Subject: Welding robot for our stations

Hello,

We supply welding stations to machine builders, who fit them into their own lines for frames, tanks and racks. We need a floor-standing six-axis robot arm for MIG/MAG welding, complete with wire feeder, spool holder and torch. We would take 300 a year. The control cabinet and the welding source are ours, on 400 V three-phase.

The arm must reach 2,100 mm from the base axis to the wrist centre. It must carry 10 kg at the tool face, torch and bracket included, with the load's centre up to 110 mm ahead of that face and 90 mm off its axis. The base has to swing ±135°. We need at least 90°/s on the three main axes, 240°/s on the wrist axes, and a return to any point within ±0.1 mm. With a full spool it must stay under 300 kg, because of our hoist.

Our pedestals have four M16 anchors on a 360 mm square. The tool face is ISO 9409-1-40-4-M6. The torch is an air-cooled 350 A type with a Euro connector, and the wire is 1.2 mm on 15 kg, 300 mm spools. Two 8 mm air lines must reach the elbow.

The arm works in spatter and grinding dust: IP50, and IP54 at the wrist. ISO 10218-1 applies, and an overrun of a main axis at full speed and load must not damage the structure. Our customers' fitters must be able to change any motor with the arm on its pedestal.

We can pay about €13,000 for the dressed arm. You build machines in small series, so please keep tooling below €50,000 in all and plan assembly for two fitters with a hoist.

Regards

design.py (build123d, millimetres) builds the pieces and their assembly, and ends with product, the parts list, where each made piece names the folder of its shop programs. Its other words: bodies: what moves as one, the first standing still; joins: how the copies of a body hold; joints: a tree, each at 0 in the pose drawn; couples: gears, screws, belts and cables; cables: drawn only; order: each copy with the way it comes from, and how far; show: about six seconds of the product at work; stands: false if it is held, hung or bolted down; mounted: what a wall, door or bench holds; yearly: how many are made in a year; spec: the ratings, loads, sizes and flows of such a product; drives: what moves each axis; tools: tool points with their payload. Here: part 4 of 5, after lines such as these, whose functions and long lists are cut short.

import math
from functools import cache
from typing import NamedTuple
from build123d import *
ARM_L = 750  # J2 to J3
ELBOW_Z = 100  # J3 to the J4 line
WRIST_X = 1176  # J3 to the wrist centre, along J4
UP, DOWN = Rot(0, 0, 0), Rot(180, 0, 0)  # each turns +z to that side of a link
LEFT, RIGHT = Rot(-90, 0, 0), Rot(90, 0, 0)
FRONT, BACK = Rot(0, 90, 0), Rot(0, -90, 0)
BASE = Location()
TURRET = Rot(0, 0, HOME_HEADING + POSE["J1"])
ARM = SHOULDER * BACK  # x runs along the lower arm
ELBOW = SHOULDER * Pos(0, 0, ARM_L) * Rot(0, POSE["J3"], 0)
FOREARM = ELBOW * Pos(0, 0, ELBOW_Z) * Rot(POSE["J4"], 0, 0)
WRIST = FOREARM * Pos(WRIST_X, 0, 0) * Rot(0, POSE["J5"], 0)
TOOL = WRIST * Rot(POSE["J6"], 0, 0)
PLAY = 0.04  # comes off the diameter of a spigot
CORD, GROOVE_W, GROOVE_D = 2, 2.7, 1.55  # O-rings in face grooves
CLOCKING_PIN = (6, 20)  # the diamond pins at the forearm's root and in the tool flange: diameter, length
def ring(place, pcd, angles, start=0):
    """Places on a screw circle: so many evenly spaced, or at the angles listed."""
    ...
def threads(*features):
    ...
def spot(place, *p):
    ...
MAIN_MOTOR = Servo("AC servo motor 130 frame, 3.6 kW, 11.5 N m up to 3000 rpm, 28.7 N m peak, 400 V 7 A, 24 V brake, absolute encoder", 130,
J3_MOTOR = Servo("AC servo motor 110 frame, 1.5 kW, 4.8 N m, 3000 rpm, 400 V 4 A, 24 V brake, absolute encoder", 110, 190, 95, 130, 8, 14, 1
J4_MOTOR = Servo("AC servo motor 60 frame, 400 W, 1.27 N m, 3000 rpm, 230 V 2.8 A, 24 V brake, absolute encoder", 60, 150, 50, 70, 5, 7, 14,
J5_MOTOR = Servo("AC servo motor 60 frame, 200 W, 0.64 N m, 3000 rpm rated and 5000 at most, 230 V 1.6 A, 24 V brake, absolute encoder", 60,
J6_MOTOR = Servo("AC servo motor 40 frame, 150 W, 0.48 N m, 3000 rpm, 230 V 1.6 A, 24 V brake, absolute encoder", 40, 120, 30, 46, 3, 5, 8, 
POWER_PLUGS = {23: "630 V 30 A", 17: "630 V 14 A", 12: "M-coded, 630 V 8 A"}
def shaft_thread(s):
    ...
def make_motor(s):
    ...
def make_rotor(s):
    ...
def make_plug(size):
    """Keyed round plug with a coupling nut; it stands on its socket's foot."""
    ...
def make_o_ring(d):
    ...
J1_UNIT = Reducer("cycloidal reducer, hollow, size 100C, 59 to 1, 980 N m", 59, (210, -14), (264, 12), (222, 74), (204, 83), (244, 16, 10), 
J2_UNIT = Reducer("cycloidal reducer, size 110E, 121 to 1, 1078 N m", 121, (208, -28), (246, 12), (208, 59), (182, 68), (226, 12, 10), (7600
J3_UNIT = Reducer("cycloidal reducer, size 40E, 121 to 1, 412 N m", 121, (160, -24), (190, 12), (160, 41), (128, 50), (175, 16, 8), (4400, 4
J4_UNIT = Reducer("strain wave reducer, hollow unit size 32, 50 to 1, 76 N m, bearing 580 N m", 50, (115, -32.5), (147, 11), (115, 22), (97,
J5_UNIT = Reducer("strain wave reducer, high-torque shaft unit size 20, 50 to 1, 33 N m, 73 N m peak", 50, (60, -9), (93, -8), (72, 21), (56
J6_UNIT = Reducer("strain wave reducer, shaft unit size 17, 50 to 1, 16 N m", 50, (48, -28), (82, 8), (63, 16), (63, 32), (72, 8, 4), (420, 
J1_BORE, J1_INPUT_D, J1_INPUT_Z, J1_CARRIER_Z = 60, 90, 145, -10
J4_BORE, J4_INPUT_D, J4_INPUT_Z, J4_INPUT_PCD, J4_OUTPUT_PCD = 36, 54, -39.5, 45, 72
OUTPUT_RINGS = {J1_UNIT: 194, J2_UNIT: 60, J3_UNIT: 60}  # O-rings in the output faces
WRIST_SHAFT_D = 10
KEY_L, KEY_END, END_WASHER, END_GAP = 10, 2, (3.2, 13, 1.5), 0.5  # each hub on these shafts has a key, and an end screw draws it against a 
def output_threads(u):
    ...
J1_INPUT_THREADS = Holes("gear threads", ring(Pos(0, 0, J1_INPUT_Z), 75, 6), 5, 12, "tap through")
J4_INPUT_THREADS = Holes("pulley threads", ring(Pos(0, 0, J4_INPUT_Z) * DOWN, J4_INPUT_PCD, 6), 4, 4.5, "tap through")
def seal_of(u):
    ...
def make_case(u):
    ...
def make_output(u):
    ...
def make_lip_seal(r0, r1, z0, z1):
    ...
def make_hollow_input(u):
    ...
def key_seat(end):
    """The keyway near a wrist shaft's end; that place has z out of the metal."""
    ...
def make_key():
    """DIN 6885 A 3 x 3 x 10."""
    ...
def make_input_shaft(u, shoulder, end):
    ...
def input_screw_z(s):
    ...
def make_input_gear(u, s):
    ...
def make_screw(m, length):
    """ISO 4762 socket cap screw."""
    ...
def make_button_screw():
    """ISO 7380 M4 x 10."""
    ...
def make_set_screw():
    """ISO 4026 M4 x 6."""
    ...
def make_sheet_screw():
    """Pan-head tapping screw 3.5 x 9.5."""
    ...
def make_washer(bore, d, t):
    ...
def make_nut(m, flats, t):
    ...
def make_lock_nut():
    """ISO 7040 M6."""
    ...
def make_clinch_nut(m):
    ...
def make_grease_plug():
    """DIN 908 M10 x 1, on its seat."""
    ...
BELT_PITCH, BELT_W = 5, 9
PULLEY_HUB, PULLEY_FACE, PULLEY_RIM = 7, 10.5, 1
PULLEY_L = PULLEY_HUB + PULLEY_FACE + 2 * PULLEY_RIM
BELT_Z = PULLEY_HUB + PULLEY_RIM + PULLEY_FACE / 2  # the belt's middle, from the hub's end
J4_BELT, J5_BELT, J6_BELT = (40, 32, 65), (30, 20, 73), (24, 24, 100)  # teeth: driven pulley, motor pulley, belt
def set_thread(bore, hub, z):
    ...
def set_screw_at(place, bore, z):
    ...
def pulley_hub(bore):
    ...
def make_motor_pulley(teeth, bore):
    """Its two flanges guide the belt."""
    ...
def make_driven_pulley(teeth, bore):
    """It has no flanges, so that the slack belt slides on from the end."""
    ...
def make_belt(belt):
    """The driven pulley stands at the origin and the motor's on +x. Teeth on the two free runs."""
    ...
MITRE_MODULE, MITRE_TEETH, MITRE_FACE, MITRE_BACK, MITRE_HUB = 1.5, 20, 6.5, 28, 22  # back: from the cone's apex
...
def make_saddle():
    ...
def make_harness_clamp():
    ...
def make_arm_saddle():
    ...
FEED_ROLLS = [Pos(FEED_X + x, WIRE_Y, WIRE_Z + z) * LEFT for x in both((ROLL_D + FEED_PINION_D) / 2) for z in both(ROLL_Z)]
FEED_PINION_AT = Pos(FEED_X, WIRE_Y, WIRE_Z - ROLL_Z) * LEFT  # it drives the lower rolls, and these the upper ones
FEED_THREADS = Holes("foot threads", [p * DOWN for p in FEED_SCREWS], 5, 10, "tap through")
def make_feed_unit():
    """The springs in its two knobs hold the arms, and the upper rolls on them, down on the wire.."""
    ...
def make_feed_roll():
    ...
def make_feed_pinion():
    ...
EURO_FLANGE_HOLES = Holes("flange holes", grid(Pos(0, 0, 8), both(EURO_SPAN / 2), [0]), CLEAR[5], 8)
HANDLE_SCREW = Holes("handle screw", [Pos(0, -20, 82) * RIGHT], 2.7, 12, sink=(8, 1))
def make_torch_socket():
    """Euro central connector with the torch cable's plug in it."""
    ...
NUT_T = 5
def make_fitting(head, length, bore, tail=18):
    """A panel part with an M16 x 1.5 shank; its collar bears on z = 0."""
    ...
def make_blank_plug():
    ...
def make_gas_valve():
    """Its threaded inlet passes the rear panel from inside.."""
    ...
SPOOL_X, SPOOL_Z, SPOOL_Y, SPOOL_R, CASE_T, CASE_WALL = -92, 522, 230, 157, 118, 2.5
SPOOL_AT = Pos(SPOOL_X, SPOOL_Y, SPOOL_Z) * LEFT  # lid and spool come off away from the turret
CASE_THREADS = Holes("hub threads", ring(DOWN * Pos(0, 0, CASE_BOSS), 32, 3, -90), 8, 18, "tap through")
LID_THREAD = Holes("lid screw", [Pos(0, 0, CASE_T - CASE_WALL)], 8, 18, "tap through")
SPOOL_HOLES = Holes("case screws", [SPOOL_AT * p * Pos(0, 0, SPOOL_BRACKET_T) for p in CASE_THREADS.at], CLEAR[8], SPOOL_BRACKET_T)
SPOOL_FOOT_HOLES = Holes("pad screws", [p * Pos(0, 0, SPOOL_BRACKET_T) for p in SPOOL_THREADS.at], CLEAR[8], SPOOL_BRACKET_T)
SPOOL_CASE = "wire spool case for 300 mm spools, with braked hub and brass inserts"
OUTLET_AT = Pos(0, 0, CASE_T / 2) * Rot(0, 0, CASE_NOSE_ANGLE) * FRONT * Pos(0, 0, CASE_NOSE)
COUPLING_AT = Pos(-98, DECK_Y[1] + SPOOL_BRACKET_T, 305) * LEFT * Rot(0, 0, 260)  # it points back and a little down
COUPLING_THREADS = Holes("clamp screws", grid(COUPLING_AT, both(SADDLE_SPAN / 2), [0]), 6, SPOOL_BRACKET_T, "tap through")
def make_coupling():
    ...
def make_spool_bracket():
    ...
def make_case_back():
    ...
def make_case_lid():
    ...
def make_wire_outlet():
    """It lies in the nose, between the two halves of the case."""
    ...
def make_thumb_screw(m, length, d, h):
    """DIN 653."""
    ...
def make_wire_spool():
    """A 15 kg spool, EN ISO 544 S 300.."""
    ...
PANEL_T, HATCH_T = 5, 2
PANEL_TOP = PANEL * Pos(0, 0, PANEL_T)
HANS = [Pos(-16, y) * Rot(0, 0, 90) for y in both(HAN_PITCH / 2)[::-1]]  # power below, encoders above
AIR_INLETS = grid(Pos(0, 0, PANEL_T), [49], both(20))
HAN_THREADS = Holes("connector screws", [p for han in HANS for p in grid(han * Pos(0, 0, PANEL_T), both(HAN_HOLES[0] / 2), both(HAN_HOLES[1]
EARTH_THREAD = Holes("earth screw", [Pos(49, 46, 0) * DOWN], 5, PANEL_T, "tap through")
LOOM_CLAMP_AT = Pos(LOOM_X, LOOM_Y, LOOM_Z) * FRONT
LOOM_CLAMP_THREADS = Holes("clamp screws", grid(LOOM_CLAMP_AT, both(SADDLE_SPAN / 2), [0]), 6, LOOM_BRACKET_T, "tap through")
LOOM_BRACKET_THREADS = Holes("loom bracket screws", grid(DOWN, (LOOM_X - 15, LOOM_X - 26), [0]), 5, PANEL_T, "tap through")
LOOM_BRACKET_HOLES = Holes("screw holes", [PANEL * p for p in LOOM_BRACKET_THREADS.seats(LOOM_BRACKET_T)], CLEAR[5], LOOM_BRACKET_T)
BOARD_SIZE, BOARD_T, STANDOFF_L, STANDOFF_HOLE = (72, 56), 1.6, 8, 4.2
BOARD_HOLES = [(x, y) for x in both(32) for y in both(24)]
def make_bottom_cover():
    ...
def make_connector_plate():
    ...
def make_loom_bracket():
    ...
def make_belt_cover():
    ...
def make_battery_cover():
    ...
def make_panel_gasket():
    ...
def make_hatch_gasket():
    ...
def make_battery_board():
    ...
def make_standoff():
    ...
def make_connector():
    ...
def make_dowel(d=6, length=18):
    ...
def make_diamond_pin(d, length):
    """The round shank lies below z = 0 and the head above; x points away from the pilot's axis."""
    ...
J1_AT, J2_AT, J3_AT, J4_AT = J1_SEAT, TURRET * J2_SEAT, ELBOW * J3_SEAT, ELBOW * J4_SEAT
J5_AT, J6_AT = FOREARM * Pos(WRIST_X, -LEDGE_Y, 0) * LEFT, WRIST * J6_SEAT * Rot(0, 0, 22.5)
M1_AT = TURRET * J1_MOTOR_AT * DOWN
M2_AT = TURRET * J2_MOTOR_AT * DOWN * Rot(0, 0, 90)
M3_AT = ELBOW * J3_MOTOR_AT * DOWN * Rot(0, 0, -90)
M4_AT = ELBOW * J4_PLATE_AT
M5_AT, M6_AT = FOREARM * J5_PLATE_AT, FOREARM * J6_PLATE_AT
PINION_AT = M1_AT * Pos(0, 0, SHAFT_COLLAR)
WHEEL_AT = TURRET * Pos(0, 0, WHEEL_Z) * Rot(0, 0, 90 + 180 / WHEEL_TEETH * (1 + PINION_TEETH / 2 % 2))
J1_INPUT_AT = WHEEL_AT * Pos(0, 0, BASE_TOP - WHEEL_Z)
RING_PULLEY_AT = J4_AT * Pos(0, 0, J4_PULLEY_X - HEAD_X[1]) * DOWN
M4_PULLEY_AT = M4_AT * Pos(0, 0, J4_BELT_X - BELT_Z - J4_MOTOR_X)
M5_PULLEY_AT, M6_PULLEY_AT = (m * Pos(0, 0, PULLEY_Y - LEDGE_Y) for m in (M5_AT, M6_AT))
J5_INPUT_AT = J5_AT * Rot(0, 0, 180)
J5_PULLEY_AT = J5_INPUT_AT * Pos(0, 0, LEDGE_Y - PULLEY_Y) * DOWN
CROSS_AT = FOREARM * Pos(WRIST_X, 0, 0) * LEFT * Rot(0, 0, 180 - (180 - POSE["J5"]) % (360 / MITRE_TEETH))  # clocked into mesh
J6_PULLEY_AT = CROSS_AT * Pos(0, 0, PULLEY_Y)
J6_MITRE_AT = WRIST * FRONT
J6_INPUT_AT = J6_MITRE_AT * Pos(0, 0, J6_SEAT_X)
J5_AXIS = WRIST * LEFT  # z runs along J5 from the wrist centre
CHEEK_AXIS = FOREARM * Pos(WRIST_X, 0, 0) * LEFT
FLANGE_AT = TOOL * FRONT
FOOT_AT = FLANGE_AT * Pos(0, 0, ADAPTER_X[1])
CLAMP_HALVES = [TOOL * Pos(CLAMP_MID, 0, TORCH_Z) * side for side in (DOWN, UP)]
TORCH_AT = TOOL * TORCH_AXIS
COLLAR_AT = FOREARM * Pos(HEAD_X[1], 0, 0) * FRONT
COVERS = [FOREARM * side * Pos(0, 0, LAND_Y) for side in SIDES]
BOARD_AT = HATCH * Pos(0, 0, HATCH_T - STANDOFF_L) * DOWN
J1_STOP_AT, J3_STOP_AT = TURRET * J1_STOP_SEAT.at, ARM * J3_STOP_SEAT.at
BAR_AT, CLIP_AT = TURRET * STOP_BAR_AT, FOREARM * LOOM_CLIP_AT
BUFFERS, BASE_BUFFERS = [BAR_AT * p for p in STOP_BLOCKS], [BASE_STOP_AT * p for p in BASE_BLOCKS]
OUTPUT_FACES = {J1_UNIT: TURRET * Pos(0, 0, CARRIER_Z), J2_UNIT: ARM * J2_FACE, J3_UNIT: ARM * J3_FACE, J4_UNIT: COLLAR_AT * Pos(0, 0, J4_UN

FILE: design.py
OUTPUT_DOWELS = {u: u.dowel_at(face) * DOWN for u, face in OUTPUT_FACES.items()}
SHAFT_ENDS = {"J5 pulley": J5_INPUT_AT * Pos(0, 0, J5_INPUT_Z[1]) * DOWN, "J6 pulley": CROSS_AT * CROSS_ENDS[1], "Cross mitre": CROSS_AT * CROSS_ENDS[0], "J6 mitre": J6_INPUT_AT * Pos(0, 0, J6_INPUT_Z[1]) * DOWN}
KEYS_AT = {hub: key_seat(end).at for hub, end in SHAFT_ENDS.items()}
WASHERS_AT = {hub: end * Pos(0, 0, END_GAP) for hub, end in SHAFT_ENDS.items()}
END_SCREWS_AT = {hub: p * Pos(0, 0, END_WASHER[2]) for hub, p in WASHERS_AT.items()}
EARTHS = [PANEL * EARTH_THREAD.at[0], BASE_EARTH.at[0]]
SADDLES = [TURRET * CLAMP_AT, ELBOW * BUNDLE_ARM_AT * BUNDLE_CLAMP, TURRET * COUPLING_AT]
EURO_AT = ELBOW * FRONT_PANEL * on_panel(WIRE_Y, WIRE_Z)
REAR = {name: ELBOW * REAR_PANEL * on_panel(*p) for name, p in REAR_FITTINGS.items()}
*BUTTONS_AT, BLANK_PLUG_AT = (ELBOW * FRONT_PANEL * on_panel(*p) for p in (*BUTTONS, BLANK_PLUG))
AIR_IN, AIR_OUT = [PANEL * p for p in AIR_INLETS], [ELBOW * REAR_FACE * p for p in AIR_OUTLETS]
FEEDER_NUTS = [p * Pos(0, 0, -SHEET_T - NUT_T) for p in BUTTONS_AT + [REAR[n] for n in ("air", "control", "current", "wire", "sensor")]]
SENSOR_AT = ELBOW * REAR_FACE * SENSOR_INLET


def motor_screws(s, place):
    return s.holes(place * Pos(0, 0, -s.flange) * DOWN)


def motor_ring(place):
    return place * Pos(0, 0, CORD / 2 - GROOVE_D)


def unit_ring(place):
    return place * Pos(0, 0, GROOVE_D - CORD / 2)


RED, BLACK, YELLOW, AMBER = "#e3203f paint", "#161618 paint", "#d8c23a plastic", "#c9ad4b plastic"
BRIGHT, DARK, RUBBER, PLASTIC = "bright steel", "blackened steel", "black rubber", "black plastic"
IRON, DUCTILE, CAST_ALU, ALU, NBR, PU = "cast iron", "ductile iron", "aluminium A356", "aluminium 6061-T6", "rubber NBR", "TPU"
STEEL, GEAR_STEEL, BEARING_STEEL, C45, MILD, SHEET = "alloy steel 42CrMo4", "case-hardening steel 16MnCr5", "bearing steel 100Cr6", "steel C45", "mild steel S235", "steel DC01"


def made(folder, material, finish, tapped=None):
    return {"folder": folder, "material": material, "finish": finish, **({"threads": tapped} if tapped else {})}


def bought(name, material, finish, grams, tapped=None, **more):
    return {"bought": name, "material": material, "finish": finish, "grams": grams, **({"threads": tapped} if tapped else {}), **more}


def cap_screw(m, length, finish="zinc steel"):
    return {"bought": f"ISO4762 M{m}x{length}", "finish": finish}


def thread(male, d, pitch, z0, z1, place=UP):
    return [{"male": male, "d": d, "pitch": pitch, "from": spot(place, 0, 0, z0), "to": spot(place, 0, 0, z1)}]


def socket_threads(s):
    return [t for size, p in zip(s.plugs, s.sockets()) for t in thread(True, size, 1, 0, 8, p)]


def plug(s, k):
    size = s.plugs[k]
    name = f"keyed circular signal plug M{size}, 6 poles, screened, 30 V 1.5 A" if k else f"keyed circular servo power plug M{size}, 5 poles and leading earth, {POWER_PLUGS[size]}"
    return bought(name, "zinc", PLASTIC, round(size ** 2.3 / 22), thread(False, size, 1, 1, 8))


def diamond_pin(d, length):
    return bought(f"diamond locating pin {d} x {length}, hardened, shank n6, head {d - PLAY:g}", BEARING_STEEL, BRIGHT, round(0.005 * d * d * length, 1))


def fitting(name, material, finish, grams):
    return bought(name + ", M16 x 1.5 panel thread", material, finish, grams, thread(True, 16, 1.5, 0, -18))


def pulley(teeth, bore, on_motor=False):
    tapped = threads(set_thread(bore, pulley_hub(bore), PULLEY_HUB / 2)) if on_motor else None
    hub = "with flanges and keyway" if on_motor else "without flanges" + (bore != J4_BORE) * ", with keyway"
    return bought(f"timing pulley HTD 5M, {teeth} teeth, 9 mm belt, bore {bore}, {hub}", ALU, "aluminium", 2 * teeth, tapped)


def belt(size):
    return bought(f"timing belt HTD 5M, 9 wide, endless, {size[2] * BELT_PITCH} long", "rubber", RUBBER, size[2] // 6, flexible=True)


GREASE_PLUG = bought("screw plug DIN908 M10x1 with captive sealing ring", MILD, "zinc steel", 7, thread(True, 10, 1, 0, -8))
BUTTON_SCREW = {"bought": "ISO7380 M4x10", "finish": "zinc steel"}
PANEL_NUT = bought("panel nut M16 x 1.5", "brass C360", "nickel", 6, thread(False, 16, 1.5, 0, NUT_T))
MITRE = bought("mitre gear, module 1.5, 20 teeth, bore 10 with keyway, hardened", C45, DARK, 45)
KEY = bought("parallel key DIN6885 A 3 x 3 x 10", C45, BRIGHT, 0.7)
SHAFT_WASHER = bought("shaft end washer 3.2 x 13 x 1.5", C45, DARK, 1.5)
BUFFER_WASHER = bought("large washer ISO 7093 M12", MILD, "zinc steel", 22)
EARTH_LUG = bought("ring terminal M5, 2.5 mm2", "copper", "tin", 0.5)
SENSOR_SOCKET = fitting("circular connector with plug, 4 poles, 30 V 2 A", "zinc", PLASTIC, 35)
AIR_FITTING = fitting("bulkhead push-in fitting for 8 mm tube", "brass C360", "nickel", 30)

if __name__ == "__main__":
    assembly = Compound(children=[
        BASE * make_base(),  # Base-1
        J1_AT * make_case(J1_UNIT),  # J1 reducer case-1
        TURRET * J1_SEAT * make_output(J1_UNIT),  # J1 reducer output-1
        J1_AT * make_lip_seal(*seal_of(J1_UNIT)),  # J1 oil seal-1
        unit_ring(J1_AT) * make_o_ring(J1_UNIT.back[0]),  # J1 case O-ring-1
        *[p * make_screw(10, 30) for p in J1_UNIT.holes(J1_AT * Pos(0, 0, J1_UNIT.flange[1]))],  # J1 case screw
        BASE_STOP_AT * make_base_stop(),  # Base stop-1
        *[BASE_STOP_AT * p * make_screw(12, 30) for p in BASE_STOP_HOLES.seats()],  # Base stop screw
        *[p * make_stop_block() for p in BASE_BUFFERS],  # Base stop block
        *[p * make_button_screw() for p in [side * p for side in BASE_BUFFERS for p in STOP_BLOCK_HOLES.seats()]],  # Base stop block screw
        PAN_AT * make_grease_pan(),  # Grease pan-1
        motor_ring(PAN_AT) * make_o_ring(PAN_BORE),  # Grease pan O-ring-1
        PAN_AT * DOWN * make_lip_seal(*PAN_SEAL),  # Grease pan seal-1
        *[PAN_AT * p * make_screw(5, 20) for p in PAN_HOLES.seats()],  # Grease pan screw
        J1_DRAIN.at[0] * make_grease_plug(),  # J1 drain plug-1
        BOTTOM * make_bottom_cover(),  # Bottom cover-1
        *[p * make_screw(4, 8) for p in BOTTOM_THREADS.seats(SHEET_T)],  # Bottom cover screw
        PANEL * Pos(0, 0, -REBATE_D) * make_panel_gasket(),  # Panel gasket-1
        PANEL * make_connector_plate(),  # Connector plate-1
        *[p * make_screw(5, 12) for p in PANEL_THREADS.seats(PANEL_T)],  # Connector plate screw
        PANEL_TOP * HANS[0] * make_connector(),  # Power connector-1
        PANEL_TOP * HANS[1] * make_connector(),  # Encoder connector-1
        *[PANEL * p * make_screw(4, 8) for p in HAN_THREADS.seats(4)],  # Connector screw
        BASE * make_loom_bracket(),  # Loom bracket-1
        *[p * make_screw(5, 8) for p in LOOM_BRACKET_HOLES.seats()],  # Loom bracket screw
        LOOM_CLAMP_AT * make_saddle(),  # Loom clamp-1
        *[LOOM_CLAMP_AT * p * make_screw(6, 8) for p in SADDLE_HOLES.seats()],  # Loom clamp screw
        *[p * make_screw(5, 6) for p in [p * Pos(0, 0, 1) for p in EARTHS]],  # Earth screw
        *[p * make_washer(5.3, 10, 1) for p in EARTHS],  # Earth lug
        *[p * make_fitting(14, 16, 8) for p in AIR_IN],  # Air inlet
        *[p * make_nut(16, 20, NUT_T) for p in [p * Pos(0, 0, -PANEL_T - NUT_T) for p in AIR_IN]],  # Air inlet nut
        HATCH * Pos(0, 0, -REBATE_D) * make_hatch_gasket(),  # Hatch gasket-1
        HATCH * make_battery_cover(),  # Battery cover-1
        *[p * make_screw(5, 10) for p in HATCH_THREADS.seats(HATCH_T)],  # Battery cover screw
        *[p * make_standoff() for p in [HATCH * Pos(*p, HATCH_T) * DOWN for p in BOARD_HOLES]],  # Board standoff
        BOARD_AT * make_battery_board(),  # Battery board-1
        *[p * make_screw(3, 6) for p in [BOARD_AT * Pos(*p, BOARD_T) for p in BOARD_HOLES]],  # Board screw
        J1_INPUT_AT * make_hollow_input(J1_UNIT),  # J1 reducer input-1
        WHEEL_AT * make_centre_gear(),  # Centre gear-1
        *[WHEEL_AT * p * make_screw(5, 30) for p in WHEEL_HOLES.seats()],  # Centre gear screw
        TURRET * make_turret(),  # Turret-1
        *[TURRET * p * make_screw(10, 110) for p in CARRIER_THREADS.seats(J1_UNIT.output[1] - J1_CARRIER_Z)],  # J1 carrier screw
        TURRET * Pos(0, 0, J1_TUBE_Z[0]) * make_j1_guard_tube(),  # J1 guard tube-1
        TURRET * Pos(0, 0, J1_TUBE_Z[1]) * make_j1_grommet(),  # J1 grommet-1
        TURRET * Pos(0, 0, J1_TUBE_Z[0]) * make_j1_tube_bush(),  # J1 tube bush-1
        TURRET * STEADY_AT * make_j1_tube_steady(),  # J1 tube steady-1
        motor_ring(TURRET * Pos(0, 0, CARRIER_Z)) * make_o_ring(OUTPUT_RINGS[J1_UNIT]),  # J1 output O-ring-1
        OUTPUT_DOWELS[J1_UNIT] * make_diamond_pin(*J1_UNIT.dowel[2:]),  # J1 output dowel-1
        M1_AT * make_motor(MAIN_MOTOR),  # J1 motor-1
        M1_AT * make_rotor(MAIN_MOTOR),  # J1 rotor-1
        MAIN_MOTOR.sockets(M1_AT)[0] * make_plug(MAIN_MOTOR.plugs[0]),  # J1 plug-1
        MAIN_MOTOR.sockets(M1_AT)[1] * make_plug(MAIN_MOTOR.plugs[1]),  # J1 encoder plug-1
        motor_ring(M1_AT) * make_o_ring(MAIN_MOTOR.spigot),  # J1 motor O-ring-1
        *[p * make_screw(8, 25) for p in motor_screws(MAIN_MOTOR, M1_AT)],  # J1 motor screw
        PINION_AT * make_pinion(),  # Pinion-1
        PINION_AT * Pos(0, 0, PINION_L) * make_washer(6.6, 30, 3),  # Pinion washer-1
        PINION_AT * Pos(0, 0, PINION_L + 3) * make_screw(6, 25),  # Pinion screw-1
        J1_STOP_AT * make_stop_post(J1_POST_SEAT, J1_BUFFER_L),  # J1 stop-1
        J1_STOP_AT * make_stop_buffer(J1_BUFFER_L),  # J1 stop buffer-1
        J1_STOP_AT * Pos(0, 0, J1_BUFFER_L) * make_washer(*POST_WASHER),  # J1 stop washer-1
        J1_STOP_AT * Pos(0, 0, J1_BUFFER_L + POST_WASHER[2]) * make_screw(12, 20),  # J1 stop screw-1
        BAR_AT * make_j2_stop_bar(),  # J2 stop bar-1
        *[BAR_AT * p * make_screw(12, 55) for p in stop_holes(J2_BAR_H).seats()],  # J2 stop bar screw
        *[p * make_stop_block() for p in BUFFERS],  # J2 stop block
        *[p * make_button_screw() for p in [end * p for end in BUFFERS for p in STOP_BLOCK_HOLES.seats()]],  # J2 stop block screw
        *[TURRET * p * make_grease_plug() for p in J1_PORT.at + J2_PORT.at + J1_LEVEL.at],  # Turret plug
        SADDLES[0] * make_harness_clamp(),  # Harness clamp-1
        *[SADDLES[0] * p * make_screw(6, 10) for p in SADDLE_HOLES.seats()],  # Harness clamp screw
        J2_AT * make_case(J2_UNIT),  # J2 reducer case-1
        ARM * Pos(0, J2_SEAT_Y, 0) * RIGHT * make_output(J2_UNIT),  # J2 reducer output-1
        J2_AT * make_lip_seal(*seal_of(J2_UNIT)),  # J2 oil seal-1
        unit_ring(J2_AT) * make_o_ring(J2_UNIT.back[0]),  # J2 case O-ring-1
        *[p * make_screw(10, 35) for p in J2_UNIT.holes(J2_AT * Pos(0, 0, J2_UNIT.flange[1]))],  # J2 case screw
        M2_AT * make_motor(MAIN_MOTOR),  # J2 motor-1
        M2_AT * make_rotor(MAIN_MOTOR),  # J2 rotor-1
        MAIN_MOTOR.sockets(M2_AT)[0] * make_plug(MAIN_MOTOR.plugs[0]),  # J2 plug-1
        MAIN_MOTOR.sockets(M2_AT)[1] * make_plug(MAIN_MOTOR.plugs[1]),  # J2 encoder plug-1
        motor_ring(M2_AT) * make_o_ring(MAIN_MOTOR.spigot),  # J2 motor O-ring-1
        *[p * make_screw(8, 25) for p in motor_screws(MAIN_MOTOR, M2_AT)],  # J2 motor screw
        M2_AT * make_input_gear(J2_UNIT, MAIN_MOTOR),  # J2 input gear-1
        M2_AT * Pos(0, 0, input_screw_z(MAIN_MOTOR)) * make_screw(6, 40),  # J2 input screw-1
        TURRET * make_spool_bracket(),  # Spool bracket-1
        SADDLES[2] * make_coupling(),  # Bundle coupling-1
        SADDLES[2] * make_saddle(),  # Coupling clamp-1
        *[SADDLES[2] * p * make_screw(6, 8) for p in SADDLE_HOLES.seats()],  # Coupling clamp screw
        *[TURRET * p * make_screw(8, 18) for p in SPOOL_FOOT_HOLES.seats()],  # Spool bracket screw
        TURRET * SPOOL_AT * make_case_back(),  # Spool case-1
        TURRET * SPOOL_AT * make_case_lid(),  # Spool case lid-1
        TURRET * SPOOL_AT * OUTLET_AT * make_wire_outlet(),  # Wire outlet-1
        TURRET * SPOOL_AT * make_wire_spool(),  # Wire spool-1
        TURRET * SPOOL_AT * Pos(0, 0, CASE_T) * make_thumb_screw(8, 16, 30, 6),  # Lid screw-1
        *[TURRET * p * make_screw(8, 22) for p in SPOOL_HOLES.seats()],  # Spool case screw
        ARM * make_lower_arm(),  # Lower arm-1
        *[ARM * p * make_screw(10, 50) for p in J2_OUTPUT_HOLES.seats()],  # J2 output screw
        *[ARM * p * make_screw(12, 35) for p in J3_OUTPUT_HOLES.seats()],  # J3 output screw
        ARM * HUB_PORT.at[0] * make_grease_plug(),  # Hub plug-1
        ARM * TOP_PORT.at[0] * make_grease_plug(),  # Upper hub plug-1
        *[ARM * p * make_arm_saddle() for p in ARM_SADDLES],  # Arm saddle
        *[ARM * saddle * p * make_clinch_nut(5) for saddle in ARM_SADDLES for p in SADDLE_NUT_HOLES.at],  # Saddle nut
        *[ARM * p * make_screw(5, 25) for p in TIE_HOLES.seats()],  # Harness tie screw
        ARM * ARM_EARTH.at[0] * make_washer(5.3, 10, 1),  # Arm earth lug-1
        ARM * ARM_EARTH.seats(1)[0] * make_screw(5, 6),  # Arm earth screw-1
        motor_ring(ARM * J2_OUTPUT_SEAT.at * DOWN * Pos(0, 0, J2_OUTPUT_SEAT.depth)) * make_o_ring(OUTPUT_RINGS[J2_UNIT]),  # J2 output O-ring-1
        OUTPUT_DOWELS[J2_UNIT] * make_diamond_pin(*J2_UNIT.dowel[2:]),  # J2 output dowel-1
        motor_ring(ARM * J3_OUTPUT_SEAT.at * DOWN * Pos(0, 0, J3_OUTPUT_SEAT.depth)) * make_o_ring(OUTPUT_RINGS[J3_UNIT]),  # J3 output O-ring-1
        OUTPUT_DOWELS[J3_UNIT] * make_diamond_pin(*J3_UNIT.dowel[2:]),  # J3 output dowel-1
        *[ARM * p * make_stop_dog() for p in DOGS],  # Stop dog
        *[ARM * p * make_screw(12, 50) for p in DOG_THREADS.seats(DOG_H - STOP_SCREW_SINK[1])],  # Stop dog screw
        J3_STOP_AT * make_stop_post(J3_POST_SEAT, J3_BUFFER_L),  # J3 stop-1
        J3_STOP_AT * make_stop_buffer(J3_BUFFER_L),  # J3 stop buffer-1
        J3_STOP_AT * Pos(0, 0, J3_BUFFER_L) * make_washer(*POST_WASHER),  # J3 stop washer-1
        J3_STOP_AT * Pos(0, 0, J3_BUFFER_L + POST_WASHER[2]) * make_screw(12, 20),  # J3 stop screw-1
        ELBOW * make_elbow_housing(),  # Elbow housing-1
        J3_AT * make_case(J3_UNIT),  # J3 reducer case-1
        ARM * Pos(ARM_L, J3_SEAT_Y, 0) * RIGHT * make_output(J3_UNIT),  # J3 reducer output-1
        J3_AT * make_lip_seal(*seal_of(J3_UNIT)),  # J3 oil seal-1
        unit_ring(J3_AT) * make_o_ring(J3_UNIT.back[0]),  # J3 case O-ring-1
        *[p * make_screw(8, 30) for p in J3_UNIT.holes(J3_AT * Pos(0, 0, J3_UNIT.flange[1]))],  # J3 case screw
        M3_AT * make_motor(J3_MOTOR),  # J3 motor-1
        M3_AT * make_rotor(J3_MOTOR),  # J3 rotor-1
        J3_MOTOR.sockets(M3_AT)[0] * make_plug(J3_MOTOR.plugs[0]),  # J3 plug-1
        J3_MOTOR.sockets(M3_AT)[1] * make_plug(J3_MOTOR.plugs[1]),  # J3 encoder plug-1
        motor_ring(M3_AT) * make_o_ring(J3_MOTOR.spigot),  # J3 motor O-ring-1
        *[p * make_screw(8, 30) for p in motor_screws(J3_MOTOR, M3_AT)],  # J3 motor screw
        M3_AT * make_input_gear(J3_UNIT, J3_MOTOR),  # J3 input gear-1
        M3_AT * Pos(0, 0, input_screw_z(J3_MOTOR)) * make_screw(6, 40),  # J3 input screw-1
        *[ELBOW * p * make_grease_plug() for p in J3_PORTS.at + J3_INLET.at],  # J3 grease plug
        ELBOW * SIDE_BOSS * make_grease_plug(),  # Elbow plug-1
        ELBOW * BELT_HATCH * make_belt_cover(),  # Belt cover-1
        *[ELBOW * p * make_screw(5, 10) for p in BELT_COVER_THREADS.seats(HATCH_T)],  # Belt cover screw
        ELBOW * DRUM_END * make_motor_cap(),  # Motor cap-1
        *[ELBOW * DRUM_END * p * make_screw(5, 16) for p in CAP_HOLES.seats()],  # Motor cap screw
        ELBOW * REAR_FACE * make_rear_cover(),  # Rear cover-1
        *[ELBOW * REAR_FACE * p * make_screw(5, 16) for p in REAR_HOLES.seats()],  # Rear cover screw
        *[p * make_fitting(14, 16, 8) for p in AIR_OUT],  # Air outlet
        *[p * make_nut(16, 20, NUT_T) for p in [p * Pos(0, 0, -COVER_WALL - NUT_T) for p in AIR_OUT]],  # Air outlet nut
        SENSOR_AT * make_fitting(14, 24, 0),  # Elbow sensor socket-1
        SENSOR_AT * Pos(0, 0, -COVER_WALL - NUT_T) * make_nut(16, 20, NUT_T),  # Sensor socket nut-1
        ELBOW * GLAND_AT * make_gland(),  # Gland-1

        *[ELBOW * GLAND_AT * p * make_screw(4, 12) for p in GLAND_HOLES.seats()],  # Gland screw
        ELBOW * INSERT_AT * make_gland_insert(),  # Gland insert-1
        J4_AT * J4_CLOCK * make_case(J4_UNIT),  # J4 reducer case-1
        COLLAR_AT * make_output(J4_UNIT),  # J4 reducer output-1
        J4_AT * J4_CLOCK * make_lip_seal(*seal_of(J4_UNIT)),  # J4 oil seal-1
        J4_AT * make_hollow_input(J4_UNIT),  # J4 reducer input-1
        *[p * make_screw(5, 25) for p in J4_UNIT.holes(J4_AT * J4_CLOCK * Pos(0, 0, J4_UNIT.flange[1]))],  # J4 case screw
        RING_PULLEY_AT * make_driven_pulley(J4_BELT[0], J4_BORE),  # J4 ring pulley-1
        *[p * make_screw(4, 20) for p in ring(RING_PULLEY_AT * Pos(0, 0, PULLEY_L), J4_INPUT_PCD, 6)],  # J4 pulley screw
        ELBOW * J4_PLATE_AT * make_j4_motor_plate(),  # J4 motor plate-1
        M4_AT * make_motor(J4_MOTOR),  # J4 motor-1
        M4_AT * make_rotor(J4_MOTOR),  # J4 rotor-1
        J4_MOTOR.sockets(M4_AT)[0] * make_plug(J4_MOTOR.plugs[0]),  # J4 plug-1
        J4_MOTOR.sockets(M4_AT)[1] * make_plug(J4_MOTOR.plugs[1]),  # J4 encoder plug-1
        *[p * make_screw(5, 12) for p in motor_screws(J4_MOTOR, M4_AT)],  # J4 motor screw
        *[ELBOW * p * make_screw(5, 16) for p in J4_PLATE_THREADS.seats(PLATE_T)],  # J4 plate screw
        M4_PULLEY_AT * make_motor_pulley(J4_BELT[1], J4_MOTOR.shaft),  # J4 motor pulley-1
        set_screw_at(M4_PULLEY_AT, J4_MOTOR.shaft, PULLEY_HUB / 2) * make_set_screw(),  # J4 motor set screw-1
        ELBOW * Pos(J4_BELT_X, 0, ELBOW_Z) * BACK * make_belt(J4_BELT),  # J4 belt-1
        ELBOW * make_feeder_bracket(),  # Feeder bracket-1
        ELBOW * LIP_AT * make_bracket_lip(),  # Bracket lip-1
        *[ELBOW * p * make_screw(8, 16) for p in BRACKET_HOLES.seats()],  # Feeder bracket screw
        ELBOW * BUNDLE_ARM_AT * make_bundle_arm(),  # Bundle arm-1
        *[ELBOW * p * make_screw(6, 12) for p in TRAY_ARM_HOLES.seats()],  # Bundle arm screw
        SADDLES[1] * make_saddle(),  # Bundle clamp-1
        *[SADDLES[1] * p * make_screw(6, 8) for p in SADDLE_HOLES.seats()],  # Bundle clamp screw
        ELBOW * make_feeder_tray(),  # Feeder tray-1
        ELBOW * FRONT_PANEL * make_front_panel(),  # Front panel-1
        ELBOW * REAR_PANEL * make_rear_panel(),  # Rear panel-1
        ELBOW * make_feeder_hood(),  # Feeder hood-1
        *[ELBOW * p * make_hood_seal() for p in HOOD_SEALS],  # Hood seal
        *[ELBOW * p * make_sheet_screw() for p in HOOD_HOLES.seats()],  # Hood screw
        *[ELBOW * p * make_screw(6, 14) for p in TRAY_HOLES.seats()],  # Feeder screw
        *[p * make_lock_nut() for p in [ELBOW * p * DOWN for p in BRACKET_SIDE_HOLES.seats(-BRACKET_T)]],  # Feeder lock nut
        ELBOW * DOOR_AT * make_feeder_door(),  # Feeder door-1
        *[p * make_clinch_nut(4) for p in [ELBOW * p * DOWN for p in DOOR_NUT_HOLES.seats(-SHEET_T)]],  # Door nut
        *[ELBOW * p * make_thumb_screw(4, 6, 16, 3.5) for p in DOOR_NUT_HOLES.seats(SHEET_T)],  # Door screw
        ELBOW * make_feed_unit(),  # Feed unit-1
        *[ELBOW * p * make_feed_roll() for p in FEED_ROLLS],  # Feed roll
        ELBOW * FEED_PINION_AT * make_feed_pinion(),  # Feed pinion-1
        *[p * make_screw(5, 10) for p in [ELBOW * p * Pos(0, 0, SHEET_T) for p in FEED_THREADS.at]],  # Feed unit screw
        EURO_AT * make_torch_socket(),  # Torch socket-1
        *[EURO_AT * p * make_screw(5, 12) for p in EURO_FLANGE_HOLES.seats()],  # Torch socket screw
        *[p * make_clinch_nut(5) for p in [ELBOW * FRONT_PANEL * p * DOWN for p in EURO_HOLES.seats(-SHEET_T)]],  # Torch socket nut
        EURO_AT * HANDLE_SCREW.seats()[0] * make_sheet_screw(),  # Torch plug screw-1
        BLANK_PLUG_AT * make_blank_plug(),  # Blank plug-1
        *[p * make_fitting(12, 8, 0) for p in BUTTONS_AT],  # Feeder button
        REAR["air"] * make_fitting(14, 16, 8),  # Blast air fitting-1
        REAR["control"] * make_fitting(20, 30, 0),  # Control socket-1
        REAR["current"] * make_fitting(22, 34, 0),  # Current terminal-1
        REAR["wire"] * make_fitting(14, 24, 5),  # Wire inlet-1
        REAR["sensor"] * make_fitting(14, 24, 0),  # Feeder sensor socket-1
        *[p * make_nut(16, 20, NUT_T) for p in FEEDER_NUTS],  # Feeder nut
        REAR["gas"] * Pos(0, 0, -SHEET_T) * make_gas_valve(),  # Gas valve-1
        REAR["gas"] * make_nut(16, 20, NUT_T),  # Gas valve nut-1
        COLLAR_AT * make_j4_collar(),  # J4 collar-1
        *[COLLAR_AT * p * make_screw(5, 18) for p in COLLAR_HOLES.seats()],  # J4 output screw
        OUTPUT_DOWELS[J4_UNIT] * make_diamond_pin(*J4_UNIT.dowel[2:]),  # J4 output dowel-1
        COLLAR_AT * Pos(0, 0, 37 - J4_TUBE_L) * make_j4_guard_tube(),  # J4 guard tube-1
        FOREARM * make_forearm(),  # Forearm-1
        *[FOREARM * p * make_screw(8, 40) for p in ROOT_SCREWS],  # Root screw
        COLLAR_AT * ROOT_DOWEL * make_diamond_pin(*CLOCKING_PIN),  # Root dowel-1
        FOREARM * make_clip_arm(),  # Clip arm-1
        *[FOREARM * p * make_screw(4, 10) for p in CLIP_ARM_HOLES.seats()],  # Clip arm screw
        CLIP_AT * make_loom_clip(),  # Loom clip-1
        CLIP_AT * Pos(0, 0, 2) * make_screw(4, 6),  # Loom clip screw-1
        *[p * make_wrist_cover() for p in COVERS],  # Wrist cover
        *[p * make_screw(4, 12) for p in [c * p for c in COVERS for p in COVER_HOLES.seats()]],  # Wrist cover screw
        M5_AT * make_j5_motor_plate(),  # J5 motor plate-1
        M5_AT * make_motor(J5_MOTOR),  # J5 motor-1
        M5_AT * make_rotor(J5_MOTOR),  # J5 rotor-1
        J5_MOTOR.sockets(M5_AT)[0] * make_plug(J5_MOTOR.plugs[0]),  # J5 plug-1
        J5_MOTOR.sockets(M5_AT)[1] * make_plug(J5_MOTOR.plugs[1]),  # J5 encoder plug-1
        *[p * make_screw(5, 12) for p in motor_screws(J5_MOTOR, M5_AT)],  # J5 motor screw
        *[FOREARM * p * make_screw(4, 14) for p in PLATE_THREADS[0].seats(PLATE_T)],  # J5 plate screw
        M5_PULLEY_AT * make_motor_pulley(J5_BELT[1], J5_MOTOR.shaft),  # J5 motor pulley-1
        set_screw_at(M5_PULLEY_AT, J5_MOTOR.shaft, PULLEY_HUB / 2) * make_set_screw(),  # J5 motor set screw-1
        M6_AT * make_j6_motor_plate(),  # J6 motor plate-1
        M6_AT * make_motor(J6_MOTOR),  # J6 motor-1
        M6_AT * make_rotor(J6_MOTOR),  # J6 rotor-1
        J6_MOTOR.sockets(M6_AT)[0] * make_plug(J6_MOTOR.plugs[0]),  # J6 plug-1
        J6_MOTOR.sockets(M6_AT)[1] * make_plug(J6_MOTOR.plugs[1]),  # J6 encoder plug-1
        *[p * make_screw(3, 10) for p in motor_screws(J6_MOTOR, M6_AT)],  # J6 motor screw
        *[FOREARM * p * make_screw(4, 14) for p in PLATE_THREADS[1].seats(PLATE_T)],  # J6 plate screw
        M6_PULLEY_AT * make_motor_pulley(J6_BELT[1], J6_MOTOR.shaft),  # J6 motor pulley-1
        set_screw_at(M6_PULLEY_AT, J6_MOTOR.shaft, PULLEY_HUB / 2) * make_set_screw(),  # J6 motor set screw-1
        J5_AT * make_case(J5_UNIT),  # J5 reducer case-1
        WRIST * Pos(0, -LEDGE_Y, 0) * LEFT * make_output(J5_UNIT),  # J5 reducer output-1
        J5_AT * make_lip_seal(*seal_of(J5_UNIT)),  # J5 oil seal-1
        J5_INPUT_AT * make_input_shaft(J5_UNIT, *J5_INPUT_Z),  # J5 reducer input-1
        *[FOREARM * p * make_screw(4, 18) for p in CHEEK_THREADS[0].seats(8)],  # J5 case screw
        J5_PULLEY_AT * make_driven_pulley(J5_BELT[0], WRIST_SHAFT_D),  # J5 pulley-1
        KEYS_AT["J5 pulley"] * make_key(),  # J5 pulley key-1
        WASHERS_AT["J5 pulley"] * make_washer(*END_WASHER),  # J5 pulley washer-1
        END_SCREWS_AT["J5 pulley"] * make_screw(3, 10),  # J5 pulley screw-1
        FOREARM * RIGHT * Pos(WRIST_X, 0, PULLEY_Y + BELT_Z) * Rot(0, 0, 180) * make_belt(J5_BELT),  # J5 belt-1
        FOREARM * LEFT * Pos(WRIST_X, 0, PULLEY_Y + BELT_Z) * Rot(0, 0, 180) * make_belt(J6_BELT),  # J6 belt-1
        CHEEK_AXIS * make_bearing_cap(),  # Bearing cap-1
        *[CHEEK_AXIS * p * make_screw(4, 18) for p in BEARING_CAP_HOLES.seats()],  # Bearing cap screw
        CHEEK_AXIS * Pos(0, 0, SUPPORT_Y) * make_ring(SUPPORT, True),  # Support bearing outer ring-1
        CHEEK_AXIS * Pos(0, 0, SUPPORT_Y) * make_ring(SUPPORT, False),  # Support bearing inner ring-1
        CHEEK_AXIS * Pos(0, 0, SUPPORT_SEAL_Y) * DOWN * make_lip_seal(SEAL_LAND_R - 0.3, SUPPORT_SEAL[1] / 2 + 0.12, 0, SUPPORT_SEAL[2]),  # Support oil seal-1
        CHEEK_AXIS * Pos(0, 0, SUPPORT_CLIP_Y[0]) * make_circlip(46, SUPPORT_CLIP_D, 2),  # Support circlip-1
        WRIST * make_wrist_body(),  # Wrist body-1
        *[WRIST * p * make_grease_plug() for p in MITRE_PORTS.at],  # Wrist grease plug
        *[p * make_screw(5, 16) for p in ring(J5_AXIS * Pos(0, 0, J5_FLOOR_Y), 32, 6)],  # J5 output screw
        OUTPUT_DOWELS[J5_UNIT] * make_diamond_pin(*J5_UNIT.dowel[2:]),  # J5 output dowel-1
        J5_AXIS * make_wrist_sleeve(),  # Wrist sleeve-1
        *[J5_AXIS * p * make_screw(4, 12) for p in SLEEVE_HOLES.seats()],  # Sleeve screw
        *[p * make_ring(CROSS_BEARING, True) for p in [J5_AXIS * Pos(0, 0, y) for y in CROSS_BEARING_Y]],  # Cross bearing outer ring
        *[p * make_ring(CROSS_BEARING, False) for p in [J5_AXIS * Pos(0, 0, y) for y in CROSS_BEARING_Y]],  # Cross bearing inner ring
        J5_AXIS * Pos(0, 0, CLIP_Y[0]) * make_circlip(18.6, CLIP_D, 1),  # Circlip-1
        J5_AXIS * Pos(0, 0, SLEEVE_END - 1 - CROSS_SEAL[3]) * make_lip_seal(*CROSS_SEAL),  # Cross shaft seal-1
        CROSS_AT * Pos(0, 0, CLIP_Y[0]) * make_washer(*SEAL_RING),  # Seal ring-1
        CROSS_AT * make_cross_shaft(),  # Cross shaft-1
        CROSS_AT * make_mitre_gear(),  # Cross mitre gear-1
        KEYS_AT["Cross mitre"] * make_key(),  # Cross mitre key-1
        WASHERS_AT["Cross mitre"] * make_washer(*END_WASHER),  # Cross mitre washer-1
        END_SCREWS_AT["Cross mitre"] * make_screw(3, 10),  # Cross mitre screw-1
        CROSS_AT * Pos(0, 0, MITRE_BACK) * make_mitre_spacer(),  # Cross mitre spacer-1
        J6_PULLEY_AT * make_driven_pulley(J6_BELT[0], WRIST_SHAFT_D),  # J6 pulley-1
        KEYS_AT["J6 pulley"] * make_key(),  # J6 pulley key-1
        WASHERS_AT["J6 pulley"] * make_washer(*END_WASHER),  # J6 pulley washer-1
        END_SCREWS_AT["J6 pulley"] * make_screw(3, 10),  # J6 pulley screw-1
        J6_AT * make_case(J6_UNIT),  # J6 reducer case-1
        FLANGE_AT * Pos(0, 0, J6_SEAT_X) * make_output(J6_UNIT),  # J6 reducer output-1
        J6_AT * make_lip_seal(*seal_of(J6_UNIT)),  # J6 oil seal-1
        J6_INPUT_AT * make_input_shaft(J6_UNIT, *J6_INPUT_Z),  # J6 reducer input-1
        J6_MITRE_AT * make_mitre_gear(),  # J6 mitre gear-1
        KEYS_AT["J6 mitre"] * make_key(),  # J6 mitre key-1
        WASHERS_AT["J6 mitre"] * make_washer(*END_WASHER),  # J6 mitre washer-1
        END_SCREWS_AT["J6 mitre"] * make_screw(3, 10),  # J6 mitre screw-1
        J6_MITRE_AT * Pos(0, 0, MITRE_BACK) * make_mitre_spacer(),  # J6 mitre spacer-1
        *[p * make_screw(4, 20) for p in J6_UNIT.holes(J6_AT * Pos(0, 0, J6_UNIT.flange[1]))],  # J6 case screw
        FLANGE_AT * make_tool_flange(),  # Tool flange-1
        *[FLANGE_AT * p * make_screw(3, 12) for p in FLANGE_HOLES.seats()],  # J6 output screw
        FLANGE_AT * make_torch_adapter(),  # Torch adapter-1
        *[FLANGE_AT * p * make_screw(6, 22) for p in ADAPTER_HOLES.seats()],  # Tool screw
        FLANGE_AT * TOOL_DOWEL.at[0] * Rot(0, 0, 90) * make_diamond_pin(*CLOCKING_PIN),  # Tool dowel-1
        FOOT_AT * Pos(0, 0, -8) * make_dowel(),  # Foot dowel-1
        FOOT_AT * make_torch_foot(),  # Torch foot-1
        *[FOOT_AT * p * make_screw(6, 22) for p in FOOT_HOLES.seats()],  # Foot screw
        TOOL * make_torch_bar(),  # Torch bar-1
        *[TOOL * p * make_screw(6, 25) for p in BAR_END_THREADS.seats(FOOT_T)],  # Bar screw
        CLAMP_HALVES[0] * make_torch_seat(),  # Torch seat-1
        *[TOOL * p * make_screw(5, 25) for p in BAR_HOLES.seats()],  # Torch seat screw
        CLAMP_HALVES[1] * make_torch_cap(),  # Torch cap-1
        *[CLAMP_HALVES[1] * p * make_screw(5, 20) for p in EAR_HOLES.seats()],  # Torch clamp screw
        TORCH_AT * make_torch_sleeve(),  # Torch sleeve-1
        TORCH_AT * make_torch_barrel(),  # Torch barrel-1
        TORCH_AT * make_torch_body(),  # Torch body-1
        TORCH_AT * make_torch_boot(),  # Torch boot-1
        TORCH_AT * make_boot_band(),  # Boot band-1
        TORCH_AT * make_neck_clamp(),  # Neck clamp-1
        TORCH_AT * NECK_SCREW.at[0] * make_screw(6, 12),  # Neck clamp screw-1
        TORCH_AT * make_torch_neck(),  # Torch neck-1
        TORCH_AT * NECK_END * make_diffuser(),  # Diffuser-1
        TORCH_AT * NECK_END * make_nozzle(),  # Nozzle-1
        TORCH_AT * NECK_END * make_contact_tip(),  # Contact tip-1
    ])

# Each piece: its body, how many there are, and what it is.
PIECES = {
    "Base": ("base", 1, made("base", IRON, BLACK, threads(*BASE_CUTS))),
    "J1 reducer case": ("base", 1, bought(J1_UNIT.name, STEEL, BRIGHT, J1_UNIT.grams[0])),
    "J1 reducer output": ("turret", 1, bought(J1_UNIT.name, STEEL, BRIGHT, J1_UNIT.grams[1])),
    "J1 oil seal": ("base", 1, bought(J1_UNIT.name, NBR, RUBBER, round(J1_UNIT.front[0] / 16))),
    "J1 case O-ring": ("base", 1, {"bought": f"ORING {J1_UNIT.back[0]}x{CORD}"}),
    "J1 case screw": ("base", 16, cap_screw(10, 30)),
    "Base stop": ("base", 1, made("base_stop", C45, BLACK, threads(BASE_BLOCK_THREADS))),
    "Base stop screw": ("base", 2, cap_screw(12, 30)),
    "Base stop block": ("base", 2, made("j2_stop_block", PU, YELLOW)),
    "Base stop block screw": ("base", 4, BUTTON_SCREW),
    "Grease pan": ("base", 1, made("grease_pan", ALU, "aluminium")),
    "Grease pan O-ring": ("base", 1, {"bought": f"ORING {PAN_BORE}x{CORD}"}),
    "Grease pan seal": ("base", 1, bought("rotary shaft seal 55 x 72 x 8, type A", NBR, RUBBER, 22)),
    "Grease pan screw": ("base", 8, cap_screw(5, 20)),
    "J1 drain plug": ("base", 1, GREASE_PLUG),
    "Bottom cover": ("base", 1, made("bottom_cover", SHEET, BLACK)),
    "Bottom cover screw": ("base", 8, cap_screw(4, 8)),
    "Panel gasket": ("base", 1, made("panel_gasket", "foam", RUBBER)),
    "Connector plate": ("base", 1, made("connector_plate", MILD, BLACK, threads(HAN_THREADS, EARTH_THREAD, LOOM_BRACKET_THREADS))),
    "Connector plate screw": ("base", 4, cap_screw(5, 12)),
    "Power connector": ("base", 1, bought("heavy-duty connector size 10 B, bulkhead housing, modules of 6 poles 500 V 25 A, 12 poles 500 V 16 A and 12 poles 10 A, with earth", "aluminium A380", "grey paint", 190)),
    "Encoder connector": ("base", 1, bought("heavy-duty connector size 10 B, bulkhead housing, 42 poles, screened, for encoders and shock sensor", "aluminium A380", "grey paint", 190)),
    "Connector screw": ("base", 8, cap_screw(4, 8)),
    "Loom bracket": ("base", 1, made("loom_bracket", MILD, BLACK, threads(LOOM_CLAMP_THREADS))),
    "Loom bracket screw": ("base", 2, cap_screw(5, 8)),
    "Loom clamp": ("base", 1, made("saddle", SHEET, BLACK)),
    "Loom clamp screw": ("base", 2, cap_screw(6, 8)),
    "Earth screw": ("base", 2, cap_screw(5, 6)),
    "Earth lug": ("base", 2, EARTH_LUG),
    "Air inlet": ("base", 2, AIR_FITTING),
    "Air inlet nut": ("base", 2, PANEL_NUT),
    "Hatch gasket": ("base", 1, made("hatch_gasket", "foam", RUBBER)),
    "Battery cover": ("base", 1, made("battery_cover", SHEET, BLACK)),
    "Battery cover screw": ("base", 4, cap_screw(5, 10)),
    "Board standoff": ("base", 4, {"bought": "STANDOFF M3x8"}),
    "Battery board": ("base", 1, made("battery_board", "FR4", "green plastic")),
    "Board screw": ("base", 4, cap_screw(3, 6)),
    "J1 reducer input": ("J1 input", 1, bought(J1_UNIT.name, STEEL, BRIGHT, J1_UNIT.grams[2], threads(J1_INPUT_THREADS))),
    "Centre gear": ("J1 input", 1, made("centre_gear", GEAR_STEEL, BRIGHT)),
    "Centre gear screw": ("J1 input", 6, cap_screw(5, 30, DARK)),
    "Turret": ("turret", 1, made("turret", DUCTILE, RED, threads(*TURRET_CUTS))),
    "J1 carrier screw": ("turret", 9, cap_screw(10, 110, DARK)),
    "J1 guard tube": ("turret", 1, made("j1_guard_tube", C45, DARK)),
    "J1 grommet": ("turret", 1, bought("split multi-hole sealing grommet for a 50 mm bore", NBR, RUBBER, 26)),
    "J1 tube bush": ("turret", 1, bought("cable protection bush for a 50 mm bore", "PA6", PLASTIC, 10)),
    "J1 tube steady": ("turret", 1, made("j1_tube_steady", ALU, "aluminium")),
    "J1 output O-ring": ("turret", 1, {"bought": f"ORING {OUTPUT_RINGS[J1_UNIT]}x{CORD}"}),
    "J1 output dowel": ("turret", 1, diamond_pin(*J1_UNIT.dowel[2:])),
    "J1 motor": ("turret", 1, bought(MAIN_MOTOR.name, "aluminium 6063-T6", BLACK, round(0.75 * MAIN_MOTOR.grams), socket_threads(MAIN_MOTOR))),
    "J1 rotor": ("J1 rotor", 1, bought(MAIN_MOTOR.name, STEEL, BRIGHT, round(0.25 * MAIN_MOTOR.grams), threads(shaft_thread(MAIN_MOTOR)))),
    "J1 plug": ("turret", 1, plug(MAIN_MOTOR, 0)),
    "J1 encoder plug": ("turret", 1, plug(MAIN_MOTOR, 1)),
    "J1 motor O-ring": ("turret", 1, {"bought": f"ORING {MAIN_MOTOR.spigot}x{CORD}"}),
    "J1 motor screw": ("turret", 4, cap_screw(8, 25)),
    "Pinion": ("J1 rotor", 1, made("pinion", GEAR_STEEL, BRIGHT)),
    "Pinion washer": ("J1 rotor", 1, bought("shaft end washer 6.6 x 30 x 3", C45, DARK, 16)),
    "Pinion screw": ("J1 rotor", 1, cap_screw(6, 25, DARK)),
    "J1 stop": ("turret", 1, made("j1_stop", STEEL, DARK, threads(post_thread(J1_BUFFER_L)))),

    "J1 stop buffer": ("turret", 1, made("j1_stop_buffer", PU, AMBER)),
    "J1 stop washer": ("turret", 1, BUFFER_WASHER),
    "J1 stop screw": ("turret", 1, cap_screw(12, 20)),
    "J2 stop bar": ("turret", 1, made("j2_stop_bar", C45, BLACK, threads(STOP_BLOCK_THREADS))),
    "J2 stop bar screw": ("turret", 2, cap_screw(12, 55)),
    "J2 stop block": ("turret", 2, made("j2_stop_block", PU, YELLOW)),
    "J2 stop block screw": ("turret", 4, BUTTON_SCREW),
    "Turret plug": ("turret", 3, GREASE_PLUG),
    "Harness clamp": ("turret", 1, made("harness_clamp", SHEET, BLACK)),
    "Harness clamp screw": ("turret", 2, cap_screw(6, 10)),
    "J2 reducer case": ("turret", 1, bought(J2_UNIT.name, STEEL, BRIGHT, J2_UNIT.grams[0])),
    "J2 reducer output": ("lower arm", 1, bought(J2_UNIT.name, STEEL, BRIGHT, J2_UNIT.grams[1], threads(output_threads(J2_UNIT)))),
    "J2 oil seal": ("turret", 1, bought(J2_UNIT.name, NBR, RUBBER, round(J2_UNIT.front[0] / 16))),
    "J2 case O-ring": ("turret", 1, {"bought": f"ORING {J2_UNIT.back[0]}x{CORD}"}),
    "J2 case screw": ("turret", 12, cap_screw(10, 35)),
    "J2 motor": ("turret", 1, bought(MAIN_MOTOR.name, "aluminium 6063-T6", BLACK, round(0.75 * MAIN_MOTOR.grams), socket_threads(MAIN_MOTOR))),
    "J2 rotor": ("J2 rotor", 1, bought(MAIN_MOTOR.name, STEEL, BRIGHT, round(0.25 * MAIN_MOTOR.grams), threads(shaft_thread(MAIN_MOTOR)))),
    "J2 plug": ("turret", 1, plug(MAIN_MOTOR, 0)),
    "J2 encoder plug": ("turret", 1, plug(MAIN_MOTOR, 1)),
    "J2 motor O-ring": ("turret", 1, {"bought": f"ORING {MAIN_MOTOR.spigot}x{CORD}"}),
    "J2 motor screw": ("turret", 4, cap_screw(8, 25)),
    "J2 input gear": ("J2 rotor", 1, bought(J2_UNIT.name, GEAR_STEEL, BRIGHT, J2_UNIT.grams[2])),
    "J2 input screw": ("J2 rotor", 1, cap_screw(6, 40, DARK)),
    "Spool bracket": ("turret", 1, made("spool_bracket", MILD, BLACK, threads(COUPLING_THREADS))),
    "Bundle coupling": ("turret", 1, bought("interconnection coupling for welding current 350 A, gas, air and 8 control cores", "PA6-GF30", PLASTIC, 320)),
    "Coupling clamp": ("turret", 1, made("saddle", SHEET, BLACK)),
    "Coupling clamp screw": ("turret", 2, cap_screw(6, 8)),
    "Spool bracket screw": ("turret", 4, cap_screw(8, 18)),
    "Spool case": ("turret", 1, bought(SPOOL_CASE, "PP", PLASTIC, 700, threads(CASE_THREADS, LID_THREAD))),
    "Spool case lid": ("turret", 1, bought(SPOOL_CASE, "PP", PLASTIC, 420)),
    "Wire outlet": ("turret", 1, bought(SPOOL_CASE, "brass C360", "brass", 35)),
    "Wire spool": ("turret", 1, bought("spool of welding wire G3Si1, 1.2 mm, 15 kg", MILD, "copper", 15600, prop=True)),
    "Lid screw": ("turret", 1, bought("knurled thumb screw DIN 653 M8 x 16", MILD, DARK, 38, thread(True, 8, 1.25, 0, -16))),
    "Spool case screw": ("turret", 3, cap_screw(8, 22, DARK)),
    "Lower arm": ("lower arm", 1, made("lower_arm", DUCTILE, RED, threads(*ARM_CUTS))),
    "J2 output screw": ("lower arm", 12, cap_screw(10, 50)),
    "J3 output screw": ("lower arm", 6, cap_screw(12, 35)),
    "Hub plug": ("lower arm", 1, GREASE_PLUG),
    "Upper hub plug": ("lower arm", 1, {**GREASE_PLUG, "finish": RED}),
    "Arm saddle": ("lower arm", 2, made("arm_saddle", SHEET, BLACK)),
    "Saddle nut": ("lower arm", 4, {"bought": "CLINCH M5"}),
    "Harness tie screw": ("lower arm", 4, cap_screw(5, 25)),
    "Arm earth lug": ("lower arm", 1, EARTH_LUG),
    "Arm earth screw": ("lower arm", 1, cap_screw(5, 6)),
    "J2 output O-ring": ("lower arm", 1, {"bought": f"ORING {OUTPUT_RINGS[J2_UNIT]}x{CORD}"}),
    "J2 output dowel": ("lower arm", 1, diamond_pin(*J2_UNIT.dowel[2:])),
    "J3 output O-ring": ("lower arm", 1, {"bought": f"ORING {OUTPUT_RINGS[J3_UNIT]}x{CORD}"}),
    "J3 output dowel": ("lower arm", 1, diamond_pin(*J3_UNIT.dowel[2:])),
    "Stop dog": ("lower arm", 2, made("stop_dog", C45, RED)),
    "Stop dog screw": ("lower arm", 4, cap_screw(12, 50, DARK)),
    "J3 stop": ("lower arm", 1, made("j3_stop", STEEL, DARK, threads(post_thread(J3_BUFFER_L)))),
    "J3 stop buffer": ("lower arm", 1, made("j3_stop_buffer", PU, AMBER)),
    "J3 stop washer": ("lower arm", 1, BUFFER_WASHER),
    "J3 stop screw": ("lower arm", 1, cap_screw(12, 20)),
    "Elbow housing": ("elbow", 1, made("elbow_housing", CAST_ALU, RED, threads(*ELBOW_CUTS))),
    "J3 reducer case": ("elbow", 1, bought(J3_UNIT.name, STEEL, BRIGHT, J3_UNIT.grams[0])),
    "J3 reducer output": ("lower arm", 1, bought(J3_UNIT.name, STEEL, BRIGHT, J3_UNIT.grams[1], threads(output_threads(J3_UNIT)))),
    "J3 oil seal": ("elbow", 1, bought(J3_UNIT.name, NBR, RUBBER, round(J3_UNIT.front[0] / 16))),
    "J3 case O-ring": ("elbow", 1, {"bought": f"ORING {J3_UNIT.back[0]}x{CORD}"}),
    "J3 case screw": ("elbow", 16, cap_screw(8, 30, DARK)),
    "J3 motor": ("elbow", 1, bought(J3_MOTOR.name, "aluminium 6063-T6", BLACK, round(0.75 * J3_MOTOR.grams), socket_threads(J3_MOTOR))),
    "J3 rotor": ("J3 rotor", 1, bought(J3_MOTOR.name, STEEL, BRIGHT, round(0.25 * J3_MOTOR.grams), threads(shaft_thread(J3_MOTOR)))),
    "J3 plug": ("elbow", 1, plug(J3_MOTOR, 0)),
    "J3 encoder plug": ("elbow", 1, plug(J3_MOTOR, 1)),
    "J3 motor O-ring": ("elbow", 1, {"bought": f"ORING {J3_MOTOR.spigot}x{CORD}"}),
    "J3 motor screw": ("elbow", 4, cap_screw(8, 30, DARK)),
    "J3 input gear": ("J3 rotor", 1, bought(J3_UNIT.name, GEAR_STEEL, BRIGHT, J3_UNIT.grams[2])),
    "J3 input screw": ("J3 rotor", 1, cap_screw(6, 40, DARK)),
    "J3 grease plug": ("elbow", 3, GREASE_PLUG),
    "Elbow plug": ("elbow", 1, GREASE_PLUG),
    "Belt cover": ("elbow", 1, made("belt_cover", SHEET, RED)),
    "Belt cover screw": ("elbow", 4, cap_screw(5, 10)),
    "Motor cap": ("elbow", 1, made("motor_cap", CAST_ALU, BLACK)),
    "Motor cap screw": ("elbow", 6, cap_screw(5, 16)),
    "Rear cover": ("elbow", 1, made("rear_cover", CAST_ALU, BLACK)),
    "Rear cover screw": ("elbow", 6, cap_screw(5, 16)),
    "Air outlet": ("elbow", 2, AIR_FITTING),
    "Air outlet nut": ("elbow", 2, PANEL_NUT),
    "Elbow sensor socket": ("elbow", 1, SENSOR_SOCKET),
    "Sensor socket nut": ("elbow", 1, PANEL_NUT),
    "Gland": ("elbow", 1, made("gland", "acetal (POM)", PLASTIC)),
    "Gland screw": ("elbow", 4, cap_screw(4, 12)),
    "Gland insert": ("elbow", 1, bought("split multi-hole sealing insert for a 43 mm gland", NBR, RUBBER, 16)),
    "J4 reducer case": ("elbow", 1, bought(J4_UNIT.name, STEEL, BRIGHT, J4_UNIT.grams[0])),
    "J4 reducer output": ("forearm", 1, bought(J4_UNIT.name, STEEL, BRIGHT, J4_UNIT.grams[1], threads(output_threads(J4_UNIT)))),
    "J4 oil seal": ("elbow", 1, bought(J4_UNIT.name, NBR, RUBBER, round(J4_UNIT.front[0] / 16))),
    "J4 reducer input": ("J4 input", 1, bought(J4_UNIT.name, STEEL, BRIGHT, J4_UNIT.grams[2], threads(J4_INPUT_THREADS))),
    "J4 case screw": ("elbow", 12, cap_screw(5, 25, DARK)),
    "J4 ring pulley": ("J4 input", 1, pulley(J4_BELT[0], J4_BORE)),
    "J4 pulley screw": ("J4 input", 6, cap_screw(4, 20, DARK)),
    "J4 motor plate": ("elbow", 1, made("j4_motor_plate", MILD, "zinc steel", threads(plate_threads(J4_MOTOR)))),
    "J4 motor": ("elbow", 1, bought(J4_MOTOR.name, "aluminium 6063-T6", BLACK, round(0.75 * J4_MOTOR.grams), socket_threads(J4_MOTOR))),
    "J4 rotor": ("J4 rotor", 1, bought(J4_MOTOR.name, STEEL, BRIGHT, round(0.25 * J4_MOTOR.grams))),
    "J4 plug": ("elbow", 1, plug(J4_MOTOR, 0)),
    "J4 encoder plug": ("elbow", 1, plug(J4_MOTOR, 1)),
    "J4 motor screw": ("elbow", 4, cap_screw(5, 12, DARK)),
    "J4 plate screw": ("elbow", 4, cap_screw(5, 16, DARK)),
    "J4 motor pulley": ("J4 rotor", 1, pulley(J4_BELT[1], J4_MOTOR.shaft, True)),
    "J4 motor set screw": ("J4 rotor", 1, {"bought": "ISO4026 M4x6"}),
    "J4 belt": ("elbow", 1, belt(J4_BELT)),
    "Feeder bracket": ("elbow", 1, made("feeder_bracket", MILD, BLACK)),
    "Bracket lip": ("elbow", 1, made("bracket_lip", MILD, BLACK)),
    "Feeder bracket screw": ("elbow", 4, cap_screw(8, 16)),
    "Bundle arm": ("elbow", 1, made("bundle_arm", MILD, BLACK, threads(BUNDLE_ARM_THREADS, BUNDLE_THREADS))),
    "Bundle arm screw": ("elbow", 2, cap_screw(6, 12)),
    "Bundle clamp": ("elbow", 1, made("saddle", SHEET, BLACK)),
